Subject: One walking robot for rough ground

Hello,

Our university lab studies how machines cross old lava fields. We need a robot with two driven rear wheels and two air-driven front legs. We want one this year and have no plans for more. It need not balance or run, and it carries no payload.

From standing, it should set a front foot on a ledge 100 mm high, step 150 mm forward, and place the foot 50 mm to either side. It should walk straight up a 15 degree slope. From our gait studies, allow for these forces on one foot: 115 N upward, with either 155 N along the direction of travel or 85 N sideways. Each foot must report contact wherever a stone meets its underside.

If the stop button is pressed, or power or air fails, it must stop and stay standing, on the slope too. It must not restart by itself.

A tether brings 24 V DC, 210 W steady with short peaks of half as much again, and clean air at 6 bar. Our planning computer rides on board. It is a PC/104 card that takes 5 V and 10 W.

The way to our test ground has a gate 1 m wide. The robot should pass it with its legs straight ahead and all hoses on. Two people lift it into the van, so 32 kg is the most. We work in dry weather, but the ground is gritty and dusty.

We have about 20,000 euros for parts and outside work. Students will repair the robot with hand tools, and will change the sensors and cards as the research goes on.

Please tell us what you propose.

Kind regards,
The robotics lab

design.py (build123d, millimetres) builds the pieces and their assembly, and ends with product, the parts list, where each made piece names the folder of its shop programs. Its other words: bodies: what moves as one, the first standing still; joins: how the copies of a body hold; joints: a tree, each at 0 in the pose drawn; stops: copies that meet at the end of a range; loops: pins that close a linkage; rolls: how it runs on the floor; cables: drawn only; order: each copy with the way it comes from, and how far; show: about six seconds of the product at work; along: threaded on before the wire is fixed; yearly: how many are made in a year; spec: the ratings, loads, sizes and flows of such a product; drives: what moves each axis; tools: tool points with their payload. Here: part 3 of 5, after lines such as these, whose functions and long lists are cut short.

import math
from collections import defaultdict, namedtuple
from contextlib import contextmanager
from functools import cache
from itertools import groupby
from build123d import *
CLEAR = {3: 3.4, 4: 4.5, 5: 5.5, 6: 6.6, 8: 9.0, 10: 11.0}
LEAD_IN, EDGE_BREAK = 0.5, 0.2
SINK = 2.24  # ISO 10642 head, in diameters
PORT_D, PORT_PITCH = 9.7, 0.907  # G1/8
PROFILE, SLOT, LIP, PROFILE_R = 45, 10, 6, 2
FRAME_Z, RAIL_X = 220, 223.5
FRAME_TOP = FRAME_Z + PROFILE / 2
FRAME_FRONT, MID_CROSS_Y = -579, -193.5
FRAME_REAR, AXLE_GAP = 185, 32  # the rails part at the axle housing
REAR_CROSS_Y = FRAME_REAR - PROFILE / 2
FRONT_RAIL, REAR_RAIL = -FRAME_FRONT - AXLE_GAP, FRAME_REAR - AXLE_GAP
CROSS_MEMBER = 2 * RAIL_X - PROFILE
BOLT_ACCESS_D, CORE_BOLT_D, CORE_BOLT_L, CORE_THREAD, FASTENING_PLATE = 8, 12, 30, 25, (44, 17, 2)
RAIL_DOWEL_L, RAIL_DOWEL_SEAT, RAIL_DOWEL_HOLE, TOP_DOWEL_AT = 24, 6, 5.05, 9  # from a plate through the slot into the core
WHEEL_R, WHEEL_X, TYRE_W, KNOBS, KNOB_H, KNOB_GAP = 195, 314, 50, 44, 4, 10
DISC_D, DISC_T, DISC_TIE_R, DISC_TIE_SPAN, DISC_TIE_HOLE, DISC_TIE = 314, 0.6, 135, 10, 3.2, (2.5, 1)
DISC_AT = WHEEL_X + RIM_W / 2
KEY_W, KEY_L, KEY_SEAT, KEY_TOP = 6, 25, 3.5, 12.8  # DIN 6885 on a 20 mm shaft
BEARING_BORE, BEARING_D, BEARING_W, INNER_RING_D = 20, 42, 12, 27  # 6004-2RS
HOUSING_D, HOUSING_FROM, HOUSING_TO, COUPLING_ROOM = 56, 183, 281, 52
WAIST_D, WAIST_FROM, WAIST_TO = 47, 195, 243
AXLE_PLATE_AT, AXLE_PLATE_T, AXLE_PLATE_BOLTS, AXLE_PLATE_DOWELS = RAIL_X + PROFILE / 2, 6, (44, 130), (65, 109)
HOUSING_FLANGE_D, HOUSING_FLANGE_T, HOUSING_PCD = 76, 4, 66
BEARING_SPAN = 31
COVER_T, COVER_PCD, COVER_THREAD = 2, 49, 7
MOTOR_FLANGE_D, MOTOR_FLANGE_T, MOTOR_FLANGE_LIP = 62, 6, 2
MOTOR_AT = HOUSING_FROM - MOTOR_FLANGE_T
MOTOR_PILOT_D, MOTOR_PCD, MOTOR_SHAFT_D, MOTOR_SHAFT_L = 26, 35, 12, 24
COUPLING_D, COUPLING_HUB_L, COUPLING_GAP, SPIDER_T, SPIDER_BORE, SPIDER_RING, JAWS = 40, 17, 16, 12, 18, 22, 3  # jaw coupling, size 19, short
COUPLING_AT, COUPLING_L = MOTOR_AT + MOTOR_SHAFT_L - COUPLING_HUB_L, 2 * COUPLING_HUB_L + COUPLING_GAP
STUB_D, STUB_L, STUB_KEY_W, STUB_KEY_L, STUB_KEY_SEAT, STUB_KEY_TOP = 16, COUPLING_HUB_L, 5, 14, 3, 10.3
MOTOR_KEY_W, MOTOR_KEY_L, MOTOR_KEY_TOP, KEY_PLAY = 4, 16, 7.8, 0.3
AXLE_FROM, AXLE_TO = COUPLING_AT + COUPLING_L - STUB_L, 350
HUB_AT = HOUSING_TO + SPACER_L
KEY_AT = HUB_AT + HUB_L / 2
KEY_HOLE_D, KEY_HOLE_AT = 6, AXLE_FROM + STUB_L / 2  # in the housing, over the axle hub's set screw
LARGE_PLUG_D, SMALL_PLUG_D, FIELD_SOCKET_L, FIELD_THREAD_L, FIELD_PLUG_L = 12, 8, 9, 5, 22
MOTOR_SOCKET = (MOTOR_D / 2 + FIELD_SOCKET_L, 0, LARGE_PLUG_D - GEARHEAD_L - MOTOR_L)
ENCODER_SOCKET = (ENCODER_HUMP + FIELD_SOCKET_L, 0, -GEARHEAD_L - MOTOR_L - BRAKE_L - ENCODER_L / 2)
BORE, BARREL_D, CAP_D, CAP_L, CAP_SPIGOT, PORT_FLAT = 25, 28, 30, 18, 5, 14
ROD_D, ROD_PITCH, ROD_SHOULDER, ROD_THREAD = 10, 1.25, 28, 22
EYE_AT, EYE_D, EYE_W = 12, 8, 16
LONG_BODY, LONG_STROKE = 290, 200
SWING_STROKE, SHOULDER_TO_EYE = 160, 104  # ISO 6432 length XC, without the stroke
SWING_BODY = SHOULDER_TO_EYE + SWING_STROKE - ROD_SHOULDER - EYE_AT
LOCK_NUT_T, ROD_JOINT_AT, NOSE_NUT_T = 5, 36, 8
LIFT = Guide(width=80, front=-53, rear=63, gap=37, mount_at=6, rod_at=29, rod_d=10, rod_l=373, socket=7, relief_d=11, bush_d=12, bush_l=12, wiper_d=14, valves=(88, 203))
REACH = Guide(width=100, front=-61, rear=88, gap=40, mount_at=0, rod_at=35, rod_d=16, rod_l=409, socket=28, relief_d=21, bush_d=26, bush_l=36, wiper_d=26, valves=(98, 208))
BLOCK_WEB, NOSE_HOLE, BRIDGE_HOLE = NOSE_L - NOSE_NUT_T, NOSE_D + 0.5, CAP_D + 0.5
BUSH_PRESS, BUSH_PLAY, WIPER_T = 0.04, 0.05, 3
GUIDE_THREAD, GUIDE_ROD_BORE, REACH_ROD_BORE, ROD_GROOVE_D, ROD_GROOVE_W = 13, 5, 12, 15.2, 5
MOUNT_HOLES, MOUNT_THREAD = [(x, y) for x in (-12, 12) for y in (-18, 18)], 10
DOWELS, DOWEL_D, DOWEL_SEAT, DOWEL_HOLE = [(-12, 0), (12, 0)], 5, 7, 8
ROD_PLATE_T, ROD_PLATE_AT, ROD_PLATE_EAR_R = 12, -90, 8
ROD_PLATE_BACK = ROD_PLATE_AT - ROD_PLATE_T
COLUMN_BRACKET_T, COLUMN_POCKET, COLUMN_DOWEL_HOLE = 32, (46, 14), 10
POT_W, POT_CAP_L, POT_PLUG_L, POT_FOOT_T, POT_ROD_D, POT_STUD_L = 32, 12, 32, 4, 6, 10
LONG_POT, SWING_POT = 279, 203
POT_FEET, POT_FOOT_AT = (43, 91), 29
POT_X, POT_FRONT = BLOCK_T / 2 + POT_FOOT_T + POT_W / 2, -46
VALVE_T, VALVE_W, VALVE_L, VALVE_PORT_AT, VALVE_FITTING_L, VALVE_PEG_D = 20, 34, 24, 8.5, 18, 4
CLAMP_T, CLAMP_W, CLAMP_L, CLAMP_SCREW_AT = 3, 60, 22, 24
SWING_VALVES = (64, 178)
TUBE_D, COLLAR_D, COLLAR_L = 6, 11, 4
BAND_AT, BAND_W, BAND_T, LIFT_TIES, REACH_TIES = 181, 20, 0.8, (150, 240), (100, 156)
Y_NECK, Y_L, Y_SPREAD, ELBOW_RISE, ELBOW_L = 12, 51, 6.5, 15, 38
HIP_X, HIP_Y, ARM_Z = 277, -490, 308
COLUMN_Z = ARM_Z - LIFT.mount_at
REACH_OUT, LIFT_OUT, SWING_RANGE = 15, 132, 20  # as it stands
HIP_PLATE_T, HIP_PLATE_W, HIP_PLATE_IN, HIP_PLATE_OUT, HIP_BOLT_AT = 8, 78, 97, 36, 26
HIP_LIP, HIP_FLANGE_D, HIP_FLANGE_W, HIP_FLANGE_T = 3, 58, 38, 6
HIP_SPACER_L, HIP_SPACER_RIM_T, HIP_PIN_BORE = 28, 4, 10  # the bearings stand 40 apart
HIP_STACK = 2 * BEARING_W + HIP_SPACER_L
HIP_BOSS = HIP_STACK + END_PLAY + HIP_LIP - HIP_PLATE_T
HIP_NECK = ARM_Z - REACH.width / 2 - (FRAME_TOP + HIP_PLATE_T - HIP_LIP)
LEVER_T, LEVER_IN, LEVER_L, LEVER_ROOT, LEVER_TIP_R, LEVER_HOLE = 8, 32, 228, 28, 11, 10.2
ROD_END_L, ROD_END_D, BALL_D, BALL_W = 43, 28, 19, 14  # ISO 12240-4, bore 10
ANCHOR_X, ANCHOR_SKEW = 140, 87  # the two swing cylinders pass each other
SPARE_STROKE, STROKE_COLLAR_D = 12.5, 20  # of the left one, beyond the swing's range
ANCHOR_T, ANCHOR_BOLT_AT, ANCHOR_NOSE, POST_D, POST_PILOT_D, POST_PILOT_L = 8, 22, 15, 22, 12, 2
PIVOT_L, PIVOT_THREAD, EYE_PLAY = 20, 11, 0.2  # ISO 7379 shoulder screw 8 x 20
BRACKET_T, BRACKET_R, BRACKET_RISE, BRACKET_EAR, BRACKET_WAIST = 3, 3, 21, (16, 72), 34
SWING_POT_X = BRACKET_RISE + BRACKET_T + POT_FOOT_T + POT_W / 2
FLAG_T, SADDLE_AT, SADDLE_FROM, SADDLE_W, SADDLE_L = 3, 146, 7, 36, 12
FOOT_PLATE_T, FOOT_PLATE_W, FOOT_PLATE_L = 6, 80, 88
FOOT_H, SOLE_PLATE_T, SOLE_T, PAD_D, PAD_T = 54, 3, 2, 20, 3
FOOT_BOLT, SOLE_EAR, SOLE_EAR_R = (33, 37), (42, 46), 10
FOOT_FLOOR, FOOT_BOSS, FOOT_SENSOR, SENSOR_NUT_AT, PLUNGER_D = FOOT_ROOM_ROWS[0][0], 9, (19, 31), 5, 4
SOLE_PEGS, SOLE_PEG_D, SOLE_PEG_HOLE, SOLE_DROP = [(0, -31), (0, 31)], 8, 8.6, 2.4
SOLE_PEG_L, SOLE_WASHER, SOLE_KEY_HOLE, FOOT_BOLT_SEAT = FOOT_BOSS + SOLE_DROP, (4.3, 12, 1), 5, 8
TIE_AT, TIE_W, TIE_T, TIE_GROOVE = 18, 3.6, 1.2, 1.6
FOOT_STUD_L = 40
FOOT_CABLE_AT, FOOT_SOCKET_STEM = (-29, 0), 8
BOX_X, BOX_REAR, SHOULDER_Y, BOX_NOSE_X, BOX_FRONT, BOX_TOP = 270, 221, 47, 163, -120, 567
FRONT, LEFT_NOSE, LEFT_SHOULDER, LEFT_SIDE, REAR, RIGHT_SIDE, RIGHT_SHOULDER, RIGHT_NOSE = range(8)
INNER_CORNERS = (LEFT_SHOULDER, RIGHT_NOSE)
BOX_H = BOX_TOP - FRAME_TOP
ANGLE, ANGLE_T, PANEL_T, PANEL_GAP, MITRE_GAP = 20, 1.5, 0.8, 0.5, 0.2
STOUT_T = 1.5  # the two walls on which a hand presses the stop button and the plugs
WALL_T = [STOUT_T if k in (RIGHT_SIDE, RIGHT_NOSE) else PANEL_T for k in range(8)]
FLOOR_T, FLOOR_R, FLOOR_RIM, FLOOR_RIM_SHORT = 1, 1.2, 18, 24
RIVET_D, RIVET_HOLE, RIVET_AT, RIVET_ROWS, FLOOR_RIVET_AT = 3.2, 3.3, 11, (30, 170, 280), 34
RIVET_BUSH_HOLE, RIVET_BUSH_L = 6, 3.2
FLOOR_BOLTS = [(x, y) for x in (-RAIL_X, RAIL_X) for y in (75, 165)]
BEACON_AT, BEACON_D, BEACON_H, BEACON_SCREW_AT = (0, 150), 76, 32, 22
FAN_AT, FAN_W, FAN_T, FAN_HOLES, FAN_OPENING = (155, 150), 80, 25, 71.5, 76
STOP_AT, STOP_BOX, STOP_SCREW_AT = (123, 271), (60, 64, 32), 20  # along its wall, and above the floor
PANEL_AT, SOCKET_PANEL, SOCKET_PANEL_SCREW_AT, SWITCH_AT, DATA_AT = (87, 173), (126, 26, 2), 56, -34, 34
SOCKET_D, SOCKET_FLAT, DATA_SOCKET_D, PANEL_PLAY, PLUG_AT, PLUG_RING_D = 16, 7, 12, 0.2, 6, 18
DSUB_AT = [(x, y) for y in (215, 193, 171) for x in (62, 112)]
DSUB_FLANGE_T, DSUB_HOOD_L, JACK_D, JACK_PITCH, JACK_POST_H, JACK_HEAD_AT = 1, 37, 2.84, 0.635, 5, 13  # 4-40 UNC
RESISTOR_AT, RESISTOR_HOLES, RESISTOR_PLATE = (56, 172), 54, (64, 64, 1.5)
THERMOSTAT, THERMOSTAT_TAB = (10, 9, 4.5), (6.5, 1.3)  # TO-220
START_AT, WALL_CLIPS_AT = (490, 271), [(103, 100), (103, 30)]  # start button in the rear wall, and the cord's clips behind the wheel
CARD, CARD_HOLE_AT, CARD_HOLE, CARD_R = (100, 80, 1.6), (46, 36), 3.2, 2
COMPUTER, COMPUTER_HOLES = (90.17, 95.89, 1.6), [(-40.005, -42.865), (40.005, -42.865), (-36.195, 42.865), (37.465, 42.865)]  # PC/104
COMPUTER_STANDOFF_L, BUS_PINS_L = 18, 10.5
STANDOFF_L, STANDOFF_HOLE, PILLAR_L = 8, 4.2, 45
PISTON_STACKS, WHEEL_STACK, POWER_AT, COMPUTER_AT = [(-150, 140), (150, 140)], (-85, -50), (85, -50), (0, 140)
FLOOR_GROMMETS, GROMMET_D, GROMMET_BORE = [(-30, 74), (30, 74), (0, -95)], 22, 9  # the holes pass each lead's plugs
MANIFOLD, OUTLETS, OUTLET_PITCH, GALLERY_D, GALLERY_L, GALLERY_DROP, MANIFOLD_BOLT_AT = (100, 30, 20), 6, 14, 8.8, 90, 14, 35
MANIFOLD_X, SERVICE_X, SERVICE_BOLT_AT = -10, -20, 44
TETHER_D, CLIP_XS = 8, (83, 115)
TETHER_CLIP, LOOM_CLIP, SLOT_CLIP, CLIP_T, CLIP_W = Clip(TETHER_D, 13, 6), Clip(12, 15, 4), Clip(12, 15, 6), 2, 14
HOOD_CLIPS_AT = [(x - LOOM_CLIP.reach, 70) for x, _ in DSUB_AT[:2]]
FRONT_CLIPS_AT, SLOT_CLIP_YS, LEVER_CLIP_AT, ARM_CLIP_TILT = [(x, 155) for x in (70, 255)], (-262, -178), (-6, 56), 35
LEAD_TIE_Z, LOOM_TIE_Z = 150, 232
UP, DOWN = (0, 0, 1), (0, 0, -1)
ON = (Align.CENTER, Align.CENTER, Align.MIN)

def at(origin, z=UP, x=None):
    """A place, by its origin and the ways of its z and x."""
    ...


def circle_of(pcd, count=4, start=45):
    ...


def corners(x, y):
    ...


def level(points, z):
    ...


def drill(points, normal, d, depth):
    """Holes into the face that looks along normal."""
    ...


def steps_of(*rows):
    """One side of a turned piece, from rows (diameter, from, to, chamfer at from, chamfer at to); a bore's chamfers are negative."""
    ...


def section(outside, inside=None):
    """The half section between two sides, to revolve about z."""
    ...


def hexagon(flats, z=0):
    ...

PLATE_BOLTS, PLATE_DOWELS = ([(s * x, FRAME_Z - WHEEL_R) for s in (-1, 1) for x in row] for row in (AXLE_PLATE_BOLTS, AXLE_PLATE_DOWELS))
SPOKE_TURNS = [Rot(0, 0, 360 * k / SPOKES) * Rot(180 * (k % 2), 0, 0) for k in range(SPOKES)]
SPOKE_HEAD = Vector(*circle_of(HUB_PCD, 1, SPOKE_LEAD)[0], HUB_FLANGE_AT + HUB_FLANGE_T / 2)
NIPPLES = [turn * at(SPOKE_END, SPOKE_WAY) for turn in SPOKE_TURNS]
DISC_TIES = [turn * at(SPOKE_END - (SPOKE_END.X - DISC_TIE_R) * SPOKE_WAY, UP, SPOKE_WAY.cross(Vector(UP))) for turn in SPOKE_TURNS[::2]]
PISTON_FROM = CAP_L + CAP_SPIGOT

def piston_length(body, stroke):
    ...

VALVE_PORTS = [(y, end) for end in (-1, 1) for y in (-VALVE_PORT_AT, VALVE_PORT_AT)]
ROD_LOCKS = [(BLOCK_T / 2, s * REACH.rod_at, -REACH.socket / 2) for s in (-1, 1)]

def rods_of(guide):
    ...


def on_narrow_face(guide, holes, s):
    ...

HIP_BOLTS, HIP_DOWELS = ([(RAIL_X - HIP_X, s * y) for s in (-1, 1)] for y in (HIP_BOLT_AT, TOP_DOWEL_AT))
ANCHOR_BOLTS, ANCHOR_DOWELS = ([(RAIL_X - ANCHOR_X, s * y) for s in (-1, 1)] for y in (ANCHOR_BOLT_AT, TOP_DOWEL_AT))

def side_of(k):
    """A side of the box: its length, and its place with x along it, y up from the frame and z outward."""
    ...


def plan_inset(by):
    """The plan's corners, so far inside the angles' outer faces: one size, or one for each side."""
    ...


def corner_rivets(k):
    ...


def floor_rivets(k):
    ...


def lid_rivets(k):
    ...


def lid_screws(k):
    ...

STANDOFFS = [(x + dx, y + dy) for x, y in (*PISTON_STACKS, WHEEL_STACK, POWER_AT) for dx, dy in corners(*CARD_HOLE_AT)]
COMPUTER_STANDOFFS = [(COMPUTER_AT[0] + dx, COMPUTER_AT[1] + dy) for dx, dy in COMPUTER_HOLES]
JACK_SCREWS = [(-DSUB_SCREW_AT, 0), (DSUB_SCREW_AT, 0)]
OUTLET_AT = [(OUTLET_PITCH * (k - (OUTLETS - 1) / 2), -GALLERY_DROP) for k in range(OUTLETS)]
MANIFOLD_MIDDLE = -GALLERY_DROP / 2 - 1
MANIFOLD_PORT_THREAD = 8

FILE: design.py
@cache
def make_manifold():
    """One gallery feeds six outlets; the origin lies on the profile's slot, with z outward."""
    length, height, thick = MANIFOLD
    with BuildPart() as part:
        with Locations((0, MANIFOLD_MIDDLE)):
            Box(*MANIFOLD, align=ON)
        mouth = [(-length / 2, -GALLERY_DROP, thick / 2)]
        drill(mouth, (-1, 0, 0), GALLERY_D, GALLERY_L)
        drill(mouth, (-1, 0, 0), PORT_D, MANIFOLD_PORT_THREAD)
        drill(level(OUTLET_AT, thick), UP, 5, thick / 2)
        drill([(-MANIFOLD_BOLT_AT, 0, thick), (MANIFOLD_BOLT_AT, 0, thick)], UP, CLEAR[6], thick)
    return part.part


@cache
def make_service_unit():
    """Quick coupling, filter-regulator with gauge, and dump valve, on their bracket."""
    with BuildPart() as part:
        Box(2 * SERVICE_BOLT_AT + 16, 20, 3, align=ON)
        drill([(-SERVICE_BOLT_AT, 0, 3), (SERVICE_BOLT_AT, 0, 3)], UP, CLEAR[6], 3)
        with Locations((0, -20, 0)):
            Box(68, 34, 36, align=ON)
            with Locations((-16, 0, 36)):
                Cylinder(13, 10, align=ON)
            with Locations(at((-16, 0, 19), (0, 1, 0))):
                Cylinder(13, 88)
            with Locations((18, 28, 19)):
                Box(22, 24, 22)
            with Locations(at((0, 0, 19), (1, 0, 0))):
                Cylinder(7, 108)
    return part.part


@cache
def make_clip(kind):
    """Lined P-clip; z = 0 is the face that it is screwed to, and the line passes along y."""
    with BuildPart() as part:
        with Locations((-CLIP_W / 2, 0)):
            Box(kind.reach + CLIP_W / 2, CLIP_W, CLIP_T, align=(Align.MIN, Align.CENTER, Align.MIN))
        with Locations(at((kind.reach, 0, kind.bore / 2 + CLIP_T), (0, 1, 0))):
            Cylinder(kind.bore / 2 + CLIP_T - 0.2, CLIP_W)
            Hole(kind.bore / 2)
        Hole(CLEAR[kind.screw] / 2)
    return part.part


# ---------------------------------------------------------------- fasteners

CAP_HEADS = {3: (5.5, 2.5), 4: (7, 3), 5: (8.5, 4), 6: (10, 5), 8: (13, 6), 10: (16, 8)}  # head, key
LOCK_NUTS = {3: (5.5, 2.4, 4), 4: (7, 3.2, 5), 5: (8, 4.7, 6.2), 6: (10, 5.2, 7), 10: (16, 8.4, 11.4)}  # flats, hexagon, overall


@cache
def make_cap_screw(d, length):
    head, key = CAP_HEADS[d]
    with BuildPart() as part:
        revolve(section(steps_of((d, -length, 0, min(0.12 * d, 0.6)), (head, 0, d, 0, 0.08 * d))), Axis.Z)
        extrude(hexagon(key, d), amount=-0.55 * d, mode=Mode.SUBTRACT)
    return part.part


@cache
def make_sunk_screw(d, length):
    with BuildPart() as part:
        revolve(section([*steps_of((d, -length, (1 - SINK) * d / 2, 0.1 * d)), (SINK * d / 2, 0)]), Axis.Z)
        extrude(hexagon(0.6 * d), amount=-0.44 * d, mode=Mode.SUBTRACT)
    return part.part


@cache
def make_button_screw(d, length):
    head = {3: 5.7, 4: 7.6, 5: 9.5, 6: 10.5, 8: 14}[d]
    with BuildPart() as part:
        revolve(section([*steps_of((d, -length, 0, 0.1 * d)), (head / 2, 0), (0.45 * head, 0.22 * d), (0.22 * head, 0.55 * d)]), Axis.Z)
        extrude(hexagon(0.55 * d, 0.55 * d), amount=-0.35 * d, mode=Mode.SUBTRACT)
    return part.part


@cache
def make_hex_bolt(d, length):
    with BuildPart() as part:
        revolve(section(steps_of((d, -length, 0, 0.6))), Axis.Z)
        extrude(hexagon(1.6 * d), amount=0.7 * d)
    return part.part


@cache
def make_set_screw(d, length):
    with BuildPart() as part:
        revolve(section(steps_of((d, -length, 0, 0.6))), Axis.Z)
        extrude(hexagon(d / 2), amount=-2.3, mode=Mode.SUBTRACT)
    return part.part


@cache
def make_dowel(length):
    with BuildPart() as part:
        revolve(section(steps_of((DOWEL_D, 0, length, LEAD_IN, LEAD_IN))), Axis.Z)
    return part.part


@cache
def make_stud(d, length):
    with BuildPart() as part:
        revolve(section(steps_of((d, -length, 0, LEAD_IN, LEAD_IN))), Axis.Z)
    return part.part


@cache
def make_rivet_bush(sheet):
    """z = 0 is the sheet's inner face."""
    with BuildPart() as part:
        revolve(section(steps_of((RIVET_BUSH_HOLE, -sheet, 0), (RIVET_BUSH_HOLE + 2, 0, RIVET_BUSH_L)), steps_of((3, -sheet, RIVET_BUSH_L))), Axis.Z)
    return part.part


@cache
def make_nut(d, flats, height):
    with BuildPart() as part:
        extrude(hexagon(flats), amount=height)
        Hole(d / 2)
    return part.part


@cache
def make_lock_nut(d):
    flats, height, overall = LOCK_NUTS[d]
    with BuildPart() as part:
        extrude(hexagon(flats), amount=height)
        Cylinder(0.45 * flats, overall, align=ON)
        Hole(d / 2)
    return part.part


@cache
def make_rivet(grip):
    head = [(0.875 * RIVET_D, 0), (0.7 * RIVET_D, 0.35 * RIVET_D), (0.3 * RIVET_D, 0.57 * RIVET_D)]
    with BuildPart() as part:
        revolve(section([*((r, -grip - z) for r, z in head[::-1]), (RIVET_D / 2, -grip), (RIVET_D / 2, 0), *head]), Axis.Z)
    return part.part


# ---------------------------------------------------------------- layout and order of assembly

PLACES, BODIES, JOINS, JOINTS, LOOPS, STOPS, DRIVES = defaultdict(list), defaultdict(list, frame=[]), [], [], [], [], []
ORDER = []
benches = [ORDER]
SIDES = {"right": -1, "left": 1}
X, Y, Z = Vector(1, 0, 0), Vector(0, 1, 0), Vector(0, 0, 1)
FLIP = Rot(180, 0, 0)


def listed(v):
    return [round(c, 4) + 0.0 for c in Vector(v)]


def copy(name, place, body="frame"):
    PLACES[name].append(place)
    BODIES[body].append(f"{name}-{len(PLACES[name])}")
    return BODIES[body][-1]


def put(copies, way, travel):
    benches[-1].append({"put": copies, "from": listed(way), "travel": travel})


def put_by(copies, *moves):
    """Moves are given from the place outward."""
    benches[-1].append({"put": copies, "path": [listed(move) for move in moves]})


def tie_on(name, place, body, *others):
    benches[-1].append({"put": [tie := copy(name, place, body)], "in_place": "tied"})
    JOINS.extend([tie, other, "tie"] for other in others)
    return tie


def fit(name, places, body="frame", way=None, travel=30):
    """Places copies of a piece and puts them in, from their own +z unless a way is given."""
    places = [places] if isinstance(places, Location) else places
    copies = [copy(name, place, body) for place in places]
    put(copies, places[0].z_axis.direction if way is None else way, travel)
    return copies if len(copies) > 1 else copies[0]


def screw(name, frame, points, body="frame", under=False):
    """Screws at points of a frame, their heads toward its +z, or under it."""
    return fit(name, [frame * Pos(*p) * (FLIP if under else Pos()) for p in points], body, travel=float(name.split("x")[-1]) + 3)


@contextmanager
def bench(name):
    """What is built aside, to be put in later as "@name"."""
    benches[-1].append({"group": name, "steps": (steps := [])})
    benches.append(steps)
    yield
    benches.pop()


def slot_nuts(points, face, along, travel):
    for p in points:
        fit("Slot nut", at(p, face, along), way=along, travel=travel)


def rail_dowels(plate, underside, points):
    """Pressed into a plate from the face that lies on the rail."""
    places = [underside * Pos(*p, RAIL_DOWEL_SEAT) * FLIP for p in points]
    JOINS.extend([dowel, plate, "press"] for dowel in fit("Rail dowel", places, travel=10))


# Screws without a lock nut go in with thread locker.

# Frame: the rails slide onto the cross members' fastening plates, whose bolts are then tightened through the rails
def front_rail(s):
    fit("Front rail", at((s * RAIL_X, FRAME_FRONT, FRAME_Z), s * X, Y), way=-Y, travel=FRONT_RAIL + 10)
    slot_nuts([clip.position for clip in SLOT_CLIPS] if s < 0 else [], s * X, Y, -SLOT_CLIP_YS[0])
    slot_nuts([(s * AXLE_PLATE_AT, -y, FRAME_Z) for y in AXLE_PLATE_BOLTS[::-1]], s * X, Y, AXLE_PLATE_BOLTS[-1])
    tops = [HIP_Y - HIP_BOLT_AT, HIP_Y + HIP_BOLT_AT, *(anchor_of(-s).Y + k * ANCHOR_BOLT_AT for k in (-1, 1))]
    slot_nuts([(s * RAIL_X, y, FRAME_TOP) for y in tops], Z, Y, FRONT_RAIL)


def cross_member(name, y, way, travel, *nuts):
    """nuts: the place of each slot nut that it carries."""
    with bench(name):
        fit("Cross member", Pos(-CROSS_MEMBER / 2, y, FRAME_Z), way=X)
        for place in nuts:
            slot_nuts([place.position], place.z_axis.direction, X, CROSS_MEMBER)
        for s in SIDES.values():
            end = at((s * CROSS_MEMBER / 2, y, FRAME_Z), s * X, Y)
            fit("Fastening plate", end)
            fit("Core bolt", end * Pos(0, 0, LIP + FASTENING_PLATE[2]), travel=CORE_BOLT_L + 3)
    put([f"@{name}"], way, travel)


def end_cap(s, y, way):
    JOINS.append([fit("End cap", at((s * RAIL_X, y, FRAME_Z), way, X), travel=15), f"{'Front' if way.Y < 0 else 'Rear'} rail-{1 + (s > 0)}", "press"])


def lever_tip(s):
    return Vector(s * (HIP_X - LEVER_IN), HIP_Y + LEVER_L, ARM_Z)


def anchor_of(s):
    """The post of that leg's swing cylinder, on the other side of the robot."""
    return Vector(-s * ANCHOR_X, HIP_Y + LEVER_L + s * ANCHOR_SKEW, ARM_Z)


MANIFOLD_ON = at((MANIFOLD_X, MID_CROSS_Y - PROFILE / 2, FRAME_Z), -Y, X)
SERVICE_ON = at((SERVICE_X, MID_CROSS_Y + PROFILE / 2, FRAME_Z), Y, -X)
CLIPS = [at((x, REAR_CROSS_Y, FRAME_Z - PROFILE / 2), -Z, X) for x in CLIP_XS]
RAIL_CLIP = at((-RAIL_X, BOX_REAR - WALL_CLIPS_AT[0][0] - 2 * TETHER_CLIP.reach, FRAME_Z - PROFILE / 2), -Z, Y)
SLOT_CLIPS = [at((-AXLE_PLATE_AT, y, FRAME_Z), -X, Z) for y in SLOT_CLIP_YS]
front_rail(-1)
cross_member("front cross", FRAME_FRONT + PROFILE / 2, -Y, 60)
cross_member("middle cross", MID_CROSS_Y, Y, 200, *(MANIFOLD_ON * Pos(k * MANIFOLD_BOLT_AT, 0) for k in (-1, 1)), *(SERVICE_ON * Pos(k * SERVICE_BOLT_AT, 0) for k in (1, -1)))
front_rail(1)
for s in SIDES.values():
    end_cap(s, FRAME_FRONT, -Y)


# Wheel drives
def bearing(place, body, way):
    rings = [copy("Bearing outer ring", place), copy("Bearing inner ring", place, body)]
    put(rings, way, 100)
    return rings[1]


def coupling_hub(name, place, key_top, body, travel):
    fit(name, place, body, travel=travel)
    fit("Set screw M5x8", place * at((key_top - KEY_PLAY + 8, 0, COUPLING_HUB_L / 2), X), body, travel=16)


def axle_frame(s):
    return at((0, 0, WHEEL_R), s * X, s * Y)

def motor_frame(s):
    """A gear motor's mounting face, with its sockets to the rear."""
    return at((s * MOTOR_AT, 0, WHEEL_R), s * X, Y)


for side, s in SIDES.items():
    on, wheel, out = axle_frame(s), f"{side} wheel", s * X
    with bench(f"{side} axle"):
        axle = fit("Axle", on, wheel)
        JOINS.append([bearing(on * Pos(0, 0, HOUSING_TO - BEARING_SPAN - BEARING_W), wheel, -out), axle, "press"])
        JOINS.append([bearing(on * Pos(0, 0, HOUSING_TO - BEARING_W), wheel, out), axle, "press"])
        fit("Bearing spacer", on * Pos(0, 0, HOUSING_TO), wheel, travel=85)
        # The key sits tight in a P9 keyway; both are drawn at their nominal width
        JOINS.append([fit("Hub key", on * at((BEARING_BORE / 2 - KEY_SEAT, 0, KEY_AT), X, Z), wheel, travel=10), axle, "press"])
        fit("Coupling key", on * at((STUB_D / 2 - STUB_KEY_SEAT, 0, AXLE_FROM + STUB_KEY_L / 2), X, Z), wheel, travel=10)
    with bench(f"{side} motor"):
        face = on * Pos(0, 0, MOTOR_AT)
        gearhead, shaft = copy("Gearhead", face), copy("Motor shaft", face, wheel)
        put([gearhead, *(copy(name, motor_frame(s)) for name in ("Motor", "Brake", "Encoder")), shaft], out, 30)
        fit("Motor flange", face)
        screw("Sunk screw M3x12", face, level(circle_of(MOTOR_PCD, start=0), MOTOR_FLANGE_T))
        coupling_hub("Motor coupling hub", on * Pos(0, 0, COUPLING_AT), MOTOR_KEY_TOP, wheel, 20)
        fit("Spider", on * Pos(0, 0, COUPLING_AT + COUPLING_L / 2), wheel, travel=20)
    with bench(f"{side} drive"):
        housing = fit("Axle housing", on)
        put([f"@{side} axle"], out, 90)
        fit("Bearing cover", on * Pos(0, 0, HOUSING_TO), travel=90)
        screw("Cap screw M3x8", on, level(circle_of(COVER_PCD, start=0), HOUSING_TO + COVER_T))
        coupling_hub("Axle coupling hub", on * at((0, 0, COUPLING_AT + COUPLING_L), -Z, X), STUB_KEY_TOP, wheel, COUPLING_ROOM + 5)
        JOINS.append([fit("Hole plug", on * at((WAIST_D / 2, 0, KEY_HOLE_AT), X), travel=8), housing, "press"])
        plate = fit("Axle plate", on * Pos(0, 0, AXLE_PLATE_AT), way=-out, travel=80)
        rail_dowels(plate, on * Pos(0, 0, AXLE_PLATE_AT), PLATE_DOWELS)
        screw("Cap screw M5x10", on, level(circle_of(HOUSING_PCD), AXLE_PLATE_AT + AXLE_PLATE_T + HOUSING_FLANGE_T))
        put([f"@{side} motor"], -out, COUPLING_ROOM)
        fit("Cap screw M3x12", [on * Pos(*p, MOTOR_AT) * FLIP for p in circle_of(COVER_PCD)], travel=180)
    put_by([f"@{side} drive"], 20 * out, 160 * Y)
    screw("Cap screw M6x16", on, level([p for p in PLATE_BOLTS if s * p[0] < 0], AXLE_PLATE_AT + AXLE_PLATE_T))
    JOINTS.append({"name": wheel, "type": "hinge", "on": "frame", "moves": wheel, "at": [s * WHEEL_X, 0, WHEEL_R], "axis": [1, 0, 0]})
    # 90 mNm at 3 A x 156 x 0.72 = 10 N m; the wheel card cuts at 5.2 A, driving and braking, which at stall is 4.6 A on average and 15 N m.
    # 7000 rpm / 156 = 45 rpm. Without current the brake holds 0.1 N m x 156 = 15.6 N m, which with 1.5 for shocks is under the spider's 26.
    DRIVES.append({"joint": wheel, "by": [gearhead, shaft], "rated": 10, "peak": 15, "speed": 270, "brake": True})

# The rear rails go onto the axle plates' dowels from inside, and the rear cross member slides in between them
for side, s in SIDES.items():
    with bench(f"{side} rear rail"):
        fit("Rear rail", at((s * RAIL_X, AXLE_GAP, FRAME_Z), s * X, Y))
        slot_nuts([(s * AXLE_PLATE_AT, y, FRAME_Z) for y in AXLE_PLATE_BOLTS[::-1]], s * X, -Y, AXLE_PLATE_BOLTS[-1])
        slot_nuts([(x, y, FRAME_TOP) for x, y in FLOOR_BOLTS if s * x > 0], Z, Y, REAR_RAIL)
        slot_nuts([RAIL_CLIP.position] if s < 0 else [], -Z, Y, REAR_RAIL)
    put_by([f"@{side} rear rail"], -20 * s * X, 120 * Y)
    screw("Cap screw M6x16", axle_frame(s), level([p for p in PLATE_BOLTS if s * p[0] > 0], AXLE_PLATE_AT + AXLE_PLATE_T))
cross_member("rear cross", REAR_CROSS_Y, Y, 60, *CLIPS)
for s in SIDES.values():
    end_cap(s, FRAME_REAR, Y)
fit("Tether clip", [*CLIPS, RAIL_CLIP])
fit("Cap screw M6x16", [clip * Pos(0, 0, CLIP_T) for clip in (*CLIPS, RAIL_CLIP)], travel=20)
fit("Rail clip", SLOT_CLIPS, travel=20)
fit("Cap screw M6x16", [clip * Pos(0, 0, CLIP_T) for clip in SLOT_CLIPS], travel=20)

# Air supply
with bench("manifold"):
    fit("Manifold", MANIFOLD_ON)
    ports = [*(("Outlet fitting", MANIFOLD_ON * Pos(*p, MANIFOLD[2])) for p in OUTLET_AT),
             ("Inlet fitting", MANIFOLD_ON * at((-MANIFOLD[0] / 2, -GALLERY_DROP, MANIFOLD[2] / 2), -X))]
    for name, place in ports:
        put([copy(name, place), copy("Fitting collar", place * Pos(0, 0, VALVE_FITTING_L))], place.z_axis.direction, 15)
put(["@manifold"], -Y, 30)
screw("Cap screw M6x30", MANIFOLD_ON, [(k * MANIFOLD_BOLT_AT, 0, MANIFOLD[2]) for k in (-1, 1)])
fit("Service unit", SERVICE_ON)
screw("Cap screw M6x16", SERVICE_ON, [(k * SERVICE_BOLT_AT, 0, 3) for k in (-1, 1)])


# Legs
class Unit:
    """A cylinder with its potentiometer and valves. x points to the potentiometer, z to the rear cap, and y is the side on which tubes pass."""

    def __init__(self, origin, x, y, z, body, moving, out, guide=None):
        self.guide, swing = guide, guide is None
        self.origin, self.x, self.y, self.z, self.body, self.moving, self.out = Vector(origin), x, y, z, body, moving, out
        self.size = "Swing" if swing else "Long"
        self.length, self.stroke, self.pot_length = (SWING_BODY, SWING_STROKE, SWING_POT) if swing else (LONG_BODY, LONG_STROKE, LONG_POT)
        self.pot_x, self.pot_front, self.valves = (SWING_POT_X, 0, SWING_VALVES) if swing else (POT_X, POT_FRONT, guide.valves)
        self.valve_x, self.port_way = self.pot_x + (POT_W + VALVE_T) / 2, y if swing else -x
        self.frame, self.slide = at(origin, z, x), at(self.origin - out * z, z, x)
        self.mouths, self.clip = [], None

    def way(self, x, y, z):
        return x * self.x + y * self.y + z * self.z

    def point(self, x, y, z):
        return self.origin + self.way(x, y, z)

    def cylinder(self):
        on, z0, length = at(self.origin, self.z, -self.port_way), PISTON_FROM + self.stroke, piston_length(self.length, self.stroke)
        self.barrel, self.rod = copy(f"{self.size} barrel", on, self.body), copy(f"{self.size} piston rod", self.slide, self.moving)
        self.caps = [copy("Front cap", on, self.body), copy("Rear cap", on * Pos(0, 0, self.length), self.body)]
        inside = [copy("Rod seal", on * Pos(0, 0, -20), self.body), copy("Rod bush", on * Pos(0, 0, -14), self.body),
                  copy("Piston guide ring", self.slide * Pos(0, 0, z0 + length / 2 - 3), self.moving),
                  *(copy("Piston seal", self.slide * Pos(0, 0, z), self.moving) for z in (z0 + 2, z0 + length - 7))]
        put([self.barrel, *self.caps, self.rod, *inside], self.z, 130)

    def fittings(self, *branches):
        """A Y fitting in each port: straight, or an elbow whose branches point the given way."""
        for z, way in zip((CAP_L / 2, self.length - CAP_L / 2), branches):
            on = at(self.point(0, 0, z) + PORT_FLAT * self.port_way, self.port_way, way or self.z)
            if way:
                mouths = [on * at((ELBOW_L, k * Y_SPREAD, ELBOW_RISE), X) for k in (-1, 1)]
                copies = [copy("Elbow fitting", on, self.body)]
            else:
                mouths = [on * Pos(k * Y_SPREAD, 0, Y_L) for k in (-1, 1)]
                copies = [copy("Y fitting", on, self.body), copy("Stem collar", on * Pos(0, 0, Y_NECK), self.body)]
            put(copies + [copy("Fitting collar", m, self.body) for m in mouths], self.port_way, 20)
            self.mouths.append(mouths)

    def potentiometer(self, rod_at, feet_screw):
        """It gets its valves on the bench, and is then moved onto its rod's thread."""
        on = self.frame * Pos(self.pot_x, 0, self.pot_front)
        with bench(name := f"{self.moving} potentiometer"):
            self.pot = copy(f"{self.size} potentiometer", on, self.body)
            put([self.pot, *(copy("Potentiometer cap", on * Pos(0, 0, z), self.body) for z in (0, self.pot_length - POT_CAP_L)),
                 *([self.plug()] if self.guide else []),
                 copy(f"{self.size} potentiometer rod", self.slide * Pos(self.pot_x, 0, rod_at), self.moving)], self.x, 40)
            self.valve_pairs()
        put_by([f"@{name}"], (POT_STUD_L + 2) * self.z, 60 * self.x)
        self.pot_feet = [on * at((-POT_W / 2, k * POT_FOOT_AT, z), X) for z in POT_FEET for k in (-1, 1)]
        fit(feet_screw, self.pot_feet, self.body, travel=16)

    def plug(self):
        return copy("Potentiometer plug", self.frame * Pos(self.pot_x, 0, self.pot_front + self.pot_length), self.body)

    def clip_on_strap(self, station, side, tilt=0):
        """A loom clip goes under one screw of a valve pair."""
        head = self.point(self.valve_x + VALVE_T / 2 + CLAMP_T, side * CLAMP_SCREW_AT, self.valves[station])
        self.clip = at(head, self.x, side * self.y) * Rot(0, 0, tilt)

    def valve_pairs(self):
        inner, outer = self.pot_x - POT_W / 2 - CLAMP_T, self.valve_x + VALVE_T / 2
        for z, turn in zip(self.valves, (FLIP, Pos())):
            on = self.frame * Pos(self.valve_x, 0, z) * turn
            fit("Valve clamp", self.frame * at((inner, 0, z), X, Y), self.body, -self.x)
            put([valve := copy("Valve body", on, self.body), copy("Valve coils", on, self.body),
                 *(copy("Valve collar", on * at((0, y, end * (VALVE_L / 2 + VALVE_FITTING_L)), end * Z), self.body) for y, end in VALVE_PORTS)], self.x, 40)
            fit("Valve clamp", self.frame * at((outer, 0, z), X, Y), self.body)
            for head in (self.frame * at((outer + CLAMP_T, k * CLAMP_SCREW_AT, z), X, Y) for k in (-1, 1)):
                if self.clip and self.clip.position == head.position:
                    fit("Loom clip", self.clip, self.body)
                    screw("Cap screw M4x70", head, [(0, 0, CLIP_T)], self.body)
                else:
                    screw("Cap screw M4x65", head, [(0, 0, 0)], self.body)
            fit("Lock nut M4", [self.frame * at((inner, k * CLAMP_SCREW_AT, z), -X, Y) for k in (-1, 1)], self.body, travel=12)
        plug = fit("Tube plug", at(self.point(self.valve_x, VALVE_PORT_AT, self.valves[1] - VALVE_MOUTH), -self.z), self.body, travel=20)
        JOINS.append([plug, valve, "press"])  # the fitting's collet grips it

    def tie(self, name, x, z, held, side=1):
        """Round the barrel or the potentiometer; side is -1 where the tie's own y runs against the unit's."""
        tie_on(name, at(self.point(x, 0, z), self.x.cross(side * self.y), self.x), self.body, held)

    def carriage(self, plate, rod):
        on = self.slide * Pos(0, 0, ROD_PLATE_AT)
        fit(plate, on, self.moving)
        fit(rod, [on * Pos(*p, -self.guide.socket) for p in rods_of(self.guide)], self.moving, travel=40)
        fit("Rod coupling", on, self.moving, travel=15)
        return on

    def guide_unit(self, kind):
        self.block = fit(f"{kind} block", self.frame, self.body)
        for z, turn in ((self.guide.rear, Pos()), (self.guide.front, FLIP)):
            mouths = [self.frame * Pos(*p, z) * turn for p in rods_of(self.guide)]
            bushes = fit(f"{kind} bush", [mouth * Pos(0, 0, -WIPER_T) for mouth in mouths], self.body, travel=self.guide.bush_l + 13)
            wipers = fit(f"{kind} wiper", mouths, self.body, travel=25)
            JOINS.extend([ring, self.block, "press"] for ring in (bushes + wipers if self.guide is LIFT else wipers))
        self.cylinder()
        benches[-1][-1]["travel"] = 150 + self.out
        fit("Nose nut", self.frame * Pos(0, 0, -BLOCK_WEB) * FLIP, self.body, travel=45 + self.out)
        fit("Rod nut", self.slide * Pos(0, 0, -ROD_JOINT_AT), self.moving, -self.z, 25)

    def dowels(self, name):
        """In the block's +y face."""
        places = [at(self.point(*p) - DOWEL_SEAT * self.y, self.y) for p in on_narrow_face(self.guide, DOWELS, 1)]
        JOINS.extend([dowel, self.block, "press"] for dowel in fit(name, places, self.body, travel=12))

    def joint(self, name, collar=None):
        """The slide, with the piston against a cap at either end, unless a collar on the rod meets the nose first."""
        ends = [SPARE_STROKE * bool(collar) - self.out, self.stroke - self.out]
        JOINTS.append({"name": name, "type": "slide", "on": self.body, "moves": self.moving, "at": listed(self.origin), "axis": listed(-self.z), "range": ends})
        pairs = [collar, self.caps[0]] if collar else [self.rod, self.caps[1]], [self.rod, self.caps[0]]
        STOPS.extend({"joint": name, "at": end, "between": pair} for end, pair in zip(ends, pairs))


def foot_frame(lift):
    return lift.slide * Pos(0, 0, ROD_PLATE_BACK - FOOT_PLATE_T - FOOT_H)


def foot_socket(lift):
    """Its mouth."""
    return foot_frame(lift) * Pos(*FOOT_CABLE_AT, FOOT_H + FOOT_PLATE_T + FIELD_SOCKET_L)


def build_foot(side, lift):
    """The sole is a body of its own: the ground holds it against the foot body, and in the air it hangs on its pegs' washers."""
    on, body, floating = foot_frame(lift), lift.moving, f"{side} sole"
    block = fit("Foot body", on, body)
    fit("Sensor nut", [on * Pos(*p, SENSOR_NUT_AT) * FLIP for p in corners(*FOOT_SENSOR)], body, travel=12)
    plungers = [copy("Plunger", on * Pos(*p), floating) for p in corners(*FOOT_SENSOR)]
    for p, plunger in zip(corners(*FOOT_SENSOR), plungers):
        put([copy("Foot sensor", on * Pos(*p), body), plunger], Z, 60)
    JOINS.append([fit("Sensor junction", on * Pos(*FOOT_CABLE_AT, FOOT_FLOOR), body, travel=60), block, "glue"])
    screw("Hex bolt M5x70", on, level(corners(*FOOT_BOLT), FOOT_BOLT_SEAT), body, under=True)
    for k in (-1, 1):
        tie_on("Cable tie", Pos(on.position + k * TIE_AT * Y), body, block)
    sole_plate = fit("Sole plate", on, floating, -Z)
    screw("Sunk screw M4x25", on, level(SOLE_PEGS, -SOLE_PLATE_T), floating, under=True)
    washers = fit("Wide washer M4", [on * Pos(*p, SOLE_PEG_L) for p in SOLE_PEGS], floating, travel=50)
    fit("Lock nut M4", [on * Pos(*p, SOLE_PEG_L + SOLE_WASHER[2]) for p in SOLE_PEGS], floating, travel=50)
    sole = fit("Sole", on * Pos(0, 0, -SOLE_PLATE_T - SOLE_T), floating, -Z)
    JOINS.extend([[sole, sole_plate, "glue"], *([plunger, sole_plate, "rests"] for plunger in plungers)])
    JOINS.extend([pad, sole, "glue"] for pad in fit("Foot pad", [on * Pos(*p, -SOLE_PLATE_T - SOLE_T) for p in corners(*FOOT_SENSOR)], floating, -Z))
    fit("Foot plate", on * Pos(0, 0, FOOT_H), body)
    fit("Foot socket", on * Pos(*FOOT_CABLE_AT, FOOT_H + FOOT_PLATE_T), body, travel=12)
    fit("Lock nut M5", [on * Pos(*p, FOOT_H + FOOT_PLATE_T) for p in corners(*FOOT_BOLT)], body)
    fit("Foot stud", [on * Pos(*p, FOOT_H + FOOT_STUD_L) for p in MOUNT_HOLES], body, travel=10)
    STOPS.extend({"joint": floating, "at": end, "between": [other, block]} for end, other in ((0, sole_plate), (SOLE_DROP, washers[0])))
    return {"name": floating, "type": "slide", "on": body, "moves": floating, "at": listed(on.position), "axis": [0, 0, -1], "range": [0, SOLE_DROP],
            "holds_by": "load", "after": {f"{side} lift": -20}}


VALVE_MOUTH = VALVE_L / 2 + VALVE_FITTING_L + COLLAR_L
COLUMN_Y = HIP_Y + ROD_PLATE_AT - REACH_OUT - COLUMN_BRACKET_T - LIFT.width / 2
FLAG_AT = -ROD_JOINT_AT + FLAG_T
LIFTS, REACHES, SWINGS = {}, {}, {}
for side, s in SIDES.items():
    arm, column, foot = f"{side} arm", f"{side} column", f"{side} foot"
    hip = at((s * HIP_X, HIP_Y, FRAME_TOP), Z, s * X)
    with bench(f"{side} hip"):
        rail_dowels(fit("Hip bracket", hip), hip, HIP_DOWELS)
        bearing(hip * Pos(0, 0, HIP_PLATE_T - HIP_LIP - BEARING_W), arm, -Z)
        between_bearings = hip * Pos(0, 0, HIP_PLATE_T - HIP_LIP - BEARING_W - HIP_SPACER_L)
        fit("Outer spacer", between_bearings, way=-Z, travel=50)
        fit("Hip spacer", between_bearings, arm, -Z, 50)
        bearing(hip * Pos(0, 0, HIP_PLATE_T - HIP_LIP - HIP_STACK), arm, -Z)
        fit("Bearing cover", hip * Pos(0, 0, -HIP_BOSS) * FLIP)
        screw("Cap screw M3x8", hip, level(circle_of(COVER_PCD, start=0), -HIP_BOSS - COVER_T), under=True)
    put([f"@{side} hip"], Z, 70)
    screw("Cap screw M6x20", hip, level(HIP_BOLTS, HIP_PLATE_T))

    anchor = at(anchor_of(s) + (FRAME_TOP - ARM_Z) * Z, Z, -s * X)
    with bench(f"{side} anchor"):
        rail_dowels(fit("Anchor plate", anchor), anchor, ANCHOR_DOWELS)
        fit("Anchor post", anchor * Pos(0, 0, ANCHOR_T))
        screw("Sunk screw M8x20", anchor, [(0, 0, 0)], under=True)
    put([f"@{side} anchor"], Z, 30)
    screw("Cap screw M6x20", anchor, level(ANCHOR_BOLTS, ANCHOR_T))

    lift = LIFTS[side] = Unit((s * HIP_X, COLUMN_Y, COLUMN_Z), s * X, Y, Z, column, foot, LIFT_OUT, LIFT)
    reach = REACHES[side] = Unit((s * HIP_X, HIP_Y, ARM_Z), s * X, Z, Y, arm, column, REACH_OUT, REACH)
    if s < 0:  # the right leg's looms come up from the rail, and pass outside the valves
        reach.clip_on_strap(0, -1, ARM_CLIP_TILT)
        lift.clip_on_strap(1, 1)
    with bench(f"{side} shoe"):
        sole_joint = build_foot(side, lift)
    with bench(f"{side} shank"):
        rod_plate = lift.carriage("Rod plate", "Guide rod")
        screw("Sunk screw M6x16", rod_plate, level(rods_of(LIFT), -ROD_PLATE_T), foot, under=True)
        put([f"@{side} shoe"], -Z, FOOT_STUD_L)
        fit("Lock nut M5", [rod_plate * Pos(*p) for p in MOUNT_HOLES], foot)
    with bench(f"{side} reach carriage"):
        yoke = reach.carriage("Column bracket", "Reach rod")
        fit("Set screw M5x8", [yoke * at((ROD_GROOVE_D / 2 + 8, y, z), X) for _, y, z in ROD_LOCKS], column, travel=12)
    with bench(f"{side} upright"):
        lift.guide_unit("Guide")
        benches[-1].append({"put": [band := copy("Band clip", Pos(lift.point(0, 0, BAND_AT)) * Rot(0, 90 - 90 * s, 0), column)], "in_place": "wound"})
        JOINS.append([band, lift.barrel, "clamp"])
        lift.dowels("Column dowel")
        put([f"@{side} reach carriage"], Y, 30)
        screw("Cap screw M5x40", yoke, level(MOUNT_HOLES, 0), column)
        screw("Button screw M5x6", lift.frame * at((0, 0, LIFT.mount_at), -s * Y, X), level(MOUNT_HOLES, LIFT.width / 2), column)  # they keep dirt out of the spare holes
        put([f"@{side} shank"], -Z, LIFT.rod_l)
        lift.fittings(None, None)
        lift.potentiometer(ROD_PLATE_AT, "Cap screw M4x10")
    with bench(f"{side} leg"):
        reach.guide_unit("Reach")
        for z in REACH_TIES:
            reach.tie("Barrel tie", 0, z, reach.barrel)
        reach.dowels("Lever dowel")
        pin = Pos(s * HIP_X, HIP_Y, ARM_Z - REACH.width / 2)
        fit("Hip pin", pin, arm, -Z)
        screw("Sunk screw M5x14", pin, level(MOUNT_HOLES, -HIP_FLANGE_T), arm, under=True)
        put([f"@{side} upright"], -Y, REACH.rod_l)
        reach.fittings(Y, Z)
        reach.potentiometer(ROD_PLATE_AT, "Cap screw M4x10")
    put([f"@{side} leg"], Z, 90)
    fit("Wide washer M8", pin * Pos(0, 0, -HIP_NECK - HIP_STACK) * FLIP, arm)
    screw("Button screw M8x16", pin, [(0, 0, -HIP_NECK - HIP_STACK - 2)], arm, under=True)

    JOINTS.append({"name": f"{side} swing", "type": "hinge", "on": "frame", "moves": arm, "at": [s * HIP_X, HIP_Y, ARM_Z], "axis": [0, 0, s],
                   "range": [-SWING_RANGE, SWING_RANGE]})
    reach.joint(f"{side} reach")
    lift.joint(f"{side} lift")
    JOINTS.append(sole_joint)
    # Bore 25 at 6 bar gives 295 N out and 245 N in, less 15% for the seals. One lift carries the whole front, 110 N.
    # Fully out, under that weight and 85 N sideways, a reach puts 1 kN on its worst ball bushing and still pulls 185 N; the foot slips at about 85 N.
    DRIVES += [{"joint": f"{side} {name}", "by": [unit.barrel, unit.rod], "rated": 210, "peak": 250, "speed": 250} for name, unit in (("reach", reach), ("lift", lift))]

for side, s in SIDES.items():
    arm, tip, post = f"{side} arm", lever_tip(s), anchor_of(s)
    line = (post - tip).normalized()
    out = (post - tip).length - (EYE_AT + SWING_BODY + ROD_JOINT_AT + ROD_END_L)
    swing = SWINGS[side] = Unit(post - (EYE_AT + SWING_BODY) * line, Z, line.cross(Z), line, f"{side} swing barrel", f"{side} swing rod", out)
    with bench(f"{side} swing cylinder"):
        swing.cylinder()
        fit("Potentiometer bracket", swing.frame * at((BRACKET_RISE, 0, 0), X, Z), swing.body, -line, 150)
        fit("Nose nut", swing.frame * Pos(0, 0, -BRACKET_T) * FLIP, swing.body, travel=150)
        collar = fit("Stroke collar", swing.slide * Pos(0, 0, -ROD_SHOULDER), swing.moving, -line, 50) if side == "left" else None
        JOINS.extend([[collar, swing.rod, "press"]] if collar else [])
        fit("Rod nut", swing.slide * Pos(0, 0, FLAG_AT), swing.moving, -line, 30)
        fit("Rod flag", swing.slide * Pos(0, 0, -ROD_JOINT_AT), swing.moving, -line)
        put([copy("Rod end", swing.slide * Pos(0, 0, -ROD_JOINT_AT - ROD_END_L), swing.moving), copy("Rod end ball", Pos(tip), arm)], -line, 25)
        saddle = fit("Saddle", swing.frame * Pos(0, 0, SADDLE_AT), swing.body, Z)
        swing.potentiometer(FLAG_AT, "Cap screw M4x14")
        fit("Lock nut M4", [place * Pos(0, 0, -POT_FOOT_T - BRACKET_T) * FLIP for place in swing.pot_feet], swing.body, travel=10)
        fit("Lock nut M5", swing.slide * Pos(SWING_POT_X, 0, -ROD_JOINT_AT) * FLIP, swing.moving, travel=10)
        tie_on("Saddle tie", swing.frame * Pos(0, 0, SADDLE_AT), swing.body, swing.barrel, saddle, swing.pot)
        swing.fittings(line, Z)
    put([f"@{side} swing cylinder"], Z, 130)
    fit("Pivot screw", Pos(post + (EYE_W / 2 + EYE_PLAY) * Z), travel=PIVOT_L + PIVOT_THREAD + 3)
    put([swing.plug()], line, 15)  # it lies over the pivot screw
    fit("Lever spacer", Pos(tip + BALL_W / 2 * Z), arm)
    top = Pos(s * HIP_X, HIP_Y, ARM_Z + REACH.width / 2)
    fit("Swing lever", top if s > 0 else top * Pos(0, 0, LEVER_T) * Rot(0, 180, 0), arm, Z)
    screw("Cap screw M5x16", top, level(MOUNT_HOLES, LEVER_T), arm)
    if s > 0:  # the left leg's looms come from the box's front to a clip on the lever
        REACHES[side].clip = top * Pos(*LEVER_CLIP_AT, LEVER_T) * Rot(0, 0, 180)
        fit("Loom clip", REACHES[side].clip, arm)
        screw("Cap screw M4x8", REACHES[side].clip, [(0, 0, CLIP_T)], arm)
    screw("Cap screw M10x80", Pos(tip), [(0, 0, REACH.width / 2 + LEVER_T)], arm)
    fit("Lock nut M10", Pos(tip - BALL_W / 2 * Z) * FLIP, arm, travel=24)

    JOINTS.append({"name": f"{side} cylinder pivot", "type": "hinge", "on": "frame", "moves": swing.body, "at": listed(post), "axis": [0, 0, 1], "range": [-12, 12]})
    swing.joint(f"{side} swing piston", collar)
    LOOPS.append({"between": [swing.moving, arm], "at": listed(tip), "axis": [0, 0, 1]})
    # 210 N and 250 N on the least lever, 0.154 m; it is 0.21 m or more straight ahead
    DRIVES.append({"joint": f"{side} swing", "by": [swing.barrel, swing.rod], "rated": 32, "peak": 38, "speed": 60})

# Box
WALLS = ["Front wall", "Nose wall", "Shoulder wall", "Left wall", "Rear wall", "Right wall", "Resistor wall", "Connector wall"]
LID_ANGLES = ["Front lid angle", "Left nose lid angle", "Left shoulder lid angle", "Side lid angle", "Rear lid angle", "Side lid angle", "Right shoulder lid angle",
              "Right nose lid angle"]
REAR_WALL, RIGHT_WALL, RESISTOR_WALL, CONNECTOR_WALL = (side_of(k)[1] * Pos(0, 0, -ANGLE_T) for k in (REAR, RIGHT_SIDE, RIGHT_SHOULDER, RIGHT_NOSE))
STOP_ON, PANEL_ON = RIGHT_WALL * Pos(*STOP_AT), RIGHT_WALL * Pos(*PANEL_AT, SOCKET_PANEL[2])
POWER_PLUG_ON, START_ON = PANEL_ON * Pos(0, 0, PLUG_AT) * Rot(0, 0, 30), REAR_WALL * Pos(*START_AT)
RESISTOR_ON, WALL_CLIPS = RESISTOR_WALL * Pos(*RESISTOR_AT, -PANEL_T) * FLIP, [RIGHT_WALL * Pos(*p) for p in WALL_CLIPS_AT]
HOOD_CLIPS = [CONNECTOR_WALL * Pos(*p) for p in HOOD_CLIPS_AT]
FRONT_CLIPS = [side_of(FRONT)[1] * Pos(*p, -ANGLE_T) * Rot(0, 0, 90) for p in FRONT_CLIPS_AT]
THERMOSTAT_ON = RESISTOR_ON * Pos(RESISTOR_HOLES / 2, RESISTOR_HOLES / 2, RESISTOR_PLATE[2])
DSUB_OUT, DSUB_IN = JACK_POST_H, -STOUT_T - DSUB_FLANGE_T
LID_Z, CARD_STEP = BOX_TOP - ANGLE_T, PILLAR_L + CARD[2]


def for_wall(name, k):
    return name if WALL_T[k] == PANEL_T else f"Long {name.lower()}"


def card_z(xy, level_no):
    return FRAME_TOP + (COMPUTER_STANDOFF_L if xy == COMPUTER_AT else STANDOFF_L) + level_no * CARD_STEP


def stack(name, xy, count, holes=corners(*CARD_HOLE_AT)):
    for level_no in range(count):
        on = Pos(*xy, card_z(xy, level_no))
        fit(name, on)
        fit("Pillar" if level_no < count - 1 else "Cap screw M3x8", [on * Pos(*p, CARD[2]) for p in holes], travel=12)

with bench("box"):
    floor = fit("Floor", Pos(0, 0, FRAME_TOP))
    for name, points in (("Standoff", STANDOFFS), ("Computer standoff", COMPUTER_STANDOFFS)):
        JOINS.extend([c, floor, "press"] for c in fit(name, [Pos(*p, FRAME_TOP) for p in points], way=-Z, travel=22))
    JOINS.extend([c, floor, "snap"] for c in fit("Floor grommet", [Pos(*p, FRAME_TOP + FLOOR_T) for p in FLOOR_GROMMETS]))
    for k, name in enumerate(WALLS):
        on = side_of(k)[1]
        inside = on * Pos(0, 0, -ANGLE_T - WALL_T[k])
        panel = fit(name, inside, travel=15)
        for x in lid_screws(k):  # the bush's knurled shank is pressed in and riveted over
            JOINS.append([fit(for_wall("Rivet bush", k), inside * Pos(x, BOX_H - RIVET_AT) * FLIP, travel=10), panel, "press"])
        fit(for_wall("Floor rivet", k), [on * Pos(*p, -ANGLE_T) for p in floor_rivets(k)], travel=10)
    for k in range(8):
        before, after = side_of(k - 1 if k else 7)[1], side_of(k)[1]
        outward = (before.z_axis.direction + after.z_axis.direction).normalized()
        heel = at(Vector(*plan_inset(ANGLE_T)[k], FRAME_TOP), after.x_axis.direction, Z) if k in INNER_CORNERS else at(after.position, -before.x_axis.direction, Z)
        fit("Corner angle", heel, way=outward)
    for k in range(8):
        fit(for_wall("Rivet", k), [side_of(k)[1] * Pos(*p) for p in corner_rivets(k)], travel=10)
    for xy in DSUB_AT:
        fit("D-sub socket", CONNECTOR_WALL * Pos(*xy, -STOUT_T), way=X, travel=15)
        fit("Jack post", [CONNECTOR_WALL * Pos(*xy) * Pos(*p) for p in JACK_SCREWS], travel=15)
        fit("Jack post nut", [CONNECTOR_WALL * Pos(*xy) * Pos(*p, DSUB_IN) * FLIP for p in JACK_SCREWS], travel=15)
    fit("Braking resistor", RESISTOR_ON, travel=15)
    fit("Thermostat", THERMOSTAT_ON, travel=15)
    bolts = corners(RESISTOR_HOLES / 2, RESISTOR_HOLES / 2)
    screw("Button screw M3x10", RESISTOR_ON, level(bolts, -PANEL_T), under=True)
    fit("Lock nut M3", [THERMOSTAT_ON * Pos(0, 0, THERMOSTAT_TAB[1]), *(RESISTOR_ON * Pos(*p, RESISTOR_PLATE[2]) for p in bolts[1:])], travel=10)
    fit("Start button", START_ON)
    fit("Socket nut", START_ON * Pos(0, 0, -PANEL_T) * FLIP)
    fit("Tether clip", WALL_CLIPS, travel=15)
    fit("Cap screw M6x12", [clip * Pos(0, 0, CLIP_T) for clip in WALL_CLIPS], travel=15)
    fit("Lock nut M6", [clip * Pos(0, 0, -STOUT_T) * FLIP for clip in WALL_CLIPS], travel=12)
    for clips, thick in ((HOOD_CLIPS, STOUT_T), (FRONT_CLIPS, PANEL_T)):
        fit("Loom clip", clips, travel=15)
        fit("Cap screw M4x10", [clip * Pos(0, 0, CLIP_T) for clip in clips], travel=15)
        fit("Lock nut M4", [clip * Pos(0, 0, -thick) * FLIP for clip in clips], travel=12)
    put([copy("Stop box", STOP_ON), copy("Stop collar", STOP_ON * Pos(0, 0, STOP_BOX[2])), copy("Stop button", STOP_ON * Pos(0, 0, STOP_BOX[2] + 9))], -X, 20)
    screw("Cap screw M4x8", STOP_ON, [(0, k * STOP_SCREW_AT, -STOUT_T) for k in (-1, 1)], under=True)
    with bench("socket panel"):
        behind = PANEL_ON * Pos(0, 0, -SOCKET_PANEL[2])
        fit("Socket panel", behind)
        for socket, nut, x in (("Panel socket", "Socket nut", 0), ("Data socket", "Data socket nut", DATA_AT)):
            fit(socket, PANEL_ON * Pos(x, 0))
            fit(nut, behind * Pos(x, 0) * FLIP)
        fit("Main switch", behind * Pos(SWITCH_AT, 0), way=X)
        fit("Switch nut", PANEL_ON * Pos(SWITCH_AT, 0))
    put(["@socket panel"], -X, 30)
    screw("Cap screw M3x10", PANEL_ON, [(k * SOCKET_PANEL_SCREW_AT, 0, 0) for k in (-1, 1)])
    fit("Lock nut M3", [behind * Pos(k * SOCKET_PANEL_SCREW_AT, 0, -STOUT_T) * FLIP for k in (-1, 1)], travel=10)
put(["@box"], Z, 30)
fit("Wide washer M6", [Pos(*p, FRAME_TOP + FLOOR_T) for p in FLOOR_BOLTS])
screw("Cap screw M6x16", Pos(), level(FLOOR_BOLTS, FRAME_TOP + FLOOR_T + 2))
stack("Computer", COMPUTER_AT, 1, COMPUTER_HOLES)
stack("Power card", POWER_AT, 1)
stack("Wheel card", WHEEL_STACK, 2)
for xy in PISTON_STACKS:
    stack("Piston card", xy, 3)

with bench("lid"):
    fit("Lid", Pos(0, 0, LID_Z - PANEL_T))
    for k, name in enumerate(LID_ANGLES):
        length, on = side_of(k)
        fit(name, on * at((length, BOX_H, 0), -Y, -X), way=Z)
        fit("Rivet", [on * at((x, BOX_H, -RIVET_AT), Y) for x in lid_rivets(k)], travel=10)
    beacon, fan = Pos(*BEACON_AT, LID_Z), Pos(*FAN_AT, LID_Z)
    put([copy("Beacon base", beacon), copy("Beacon lens", beacon)], Z, 20)
    screw("Cap screw M4x8", beacon, [(k * BEACON_SCREW_AT, 0, -PANEL_T) for k in (-1, 1)], under=True)
    fit("Fan guard", fan)
    fit("Fan", fan * Pos(0, 0, -PANEL_T), way=-Z)
    screw("Button screw M4x35", fan, level(corners(FAN_HOLES / 2, FAN_HOLES / 2), 1.6))
    fit("Lock nut M4", [fan * Pos(*p, -PANEL_T - FAN_T) * FLIP for p in corners(FAN_HOLES / 2, FAN_HOLES / 2)], travel=12)
put(["@lid"], Z, 50)
for k in range(8):
    if lid_screws(k):
        screw("Button screw M3x8", side_of(k)[1], [(x, BOX_H - RIVET_AT, 0) for x in lid_screws(k)])
for xy in DSUB_AT:
    fit("D-sub plug", hood := CONNECTOR_WALL * Pos(*xy, DSUB_OUT), travel=12)
    fit("Jack screw", [hood * Pos(*p, JACK_HEAD_AT) for p in JACK_SCREWS], travel=45)
put([copy("Power plug", POWER_PLUG_ON), copy("Plug ring", POWER_PLUG_ON)], -X, 15)
for side, s in SIDES.items():
    fit("Motor plug", motor_frame(s) * at(MOTOR_SOCKET, X), travel=10)
    fit("Encoder plug", motor_frame(s) * at(ENCODER_SOCKET, X), travel=10)
    lift, reach = LIFTS[side], REACHES[side]
    put_by([copy("Foot plug", foot_socket(lift), lift.moving)], 20 * Z, -120 * Y)  # its crimped contacts pass the cylinder's eye before they click into it
    for z in LIFT_TIES:
        lift.tie("Column tie", 0, z, lift.barrel)
    if s < 0:
        lift.tie("Potentiometer tie", POT_X, LEAD_TIE_Z, lift.pot)
    else:
        lift.tie("Loom tie", 0, LOOM_TIE_Z, lift.barrel)
    reach.tie("Reach tie", POT_X, LEAD_TIE_Z, reach.pot, s)

# Wheels
for side, s in SIDES.items():
    on, wheel, out = axle_frame(s), f"{side} wheel", s * X
    with bench(f"{side} road wheel"):
        middle = on * Pos(0, 0, WHEEL_X)
        fit("Wheel hub", on * Pos(0, 0, HUB_AT), wheel)
        fit("Rim", middle, wheel, travel=60)
        spokes = [copy("Spoke", middle * turn * Pos(SPOKE_HEAD), wheel) for turn in SPOKE_TURNS]
        benches[-1].append({"put": spokes, "in_place": "threaded"})
        for nipple in NIPPLES:
            fit("Nipple", middle * nipple, wheel, travel=25)
        fit("Tyre", middle, wheel, travel=60)
        disc = fit("Wheel disc", on * Pos(0, 0, DISC_AT), wheel)
        for place, spoke in zip(DISC_TIES, spokes[::2]):
            tie_on("Disc tie", middle * place, wheel, spoke, disc)
    put([f"@{side} road wheel"], out, 80)
    fit("Wide washer M10", on * Pos(0, 0, DISC_AT + DISC_T), wheel)
    fit("Lock nut M10", on * Pos(0, 0, DISC_AT + DISC_T + 2.5), wheel)


# ---------------------------------------------------------------- tubes and cables

CABLES = []
RED_TUBE, CLEAR_TUBE, WHITE, GREY_LOOM = "#e0402c plastic", "#dcd8cc plastic", "#f2f2ee plastic", "#aab2b8 plastic"
RED_WIRE, BLACK_WIRE, YELLOW = "#b82818 plastic", "black rubber", "#e8b820 plastic"
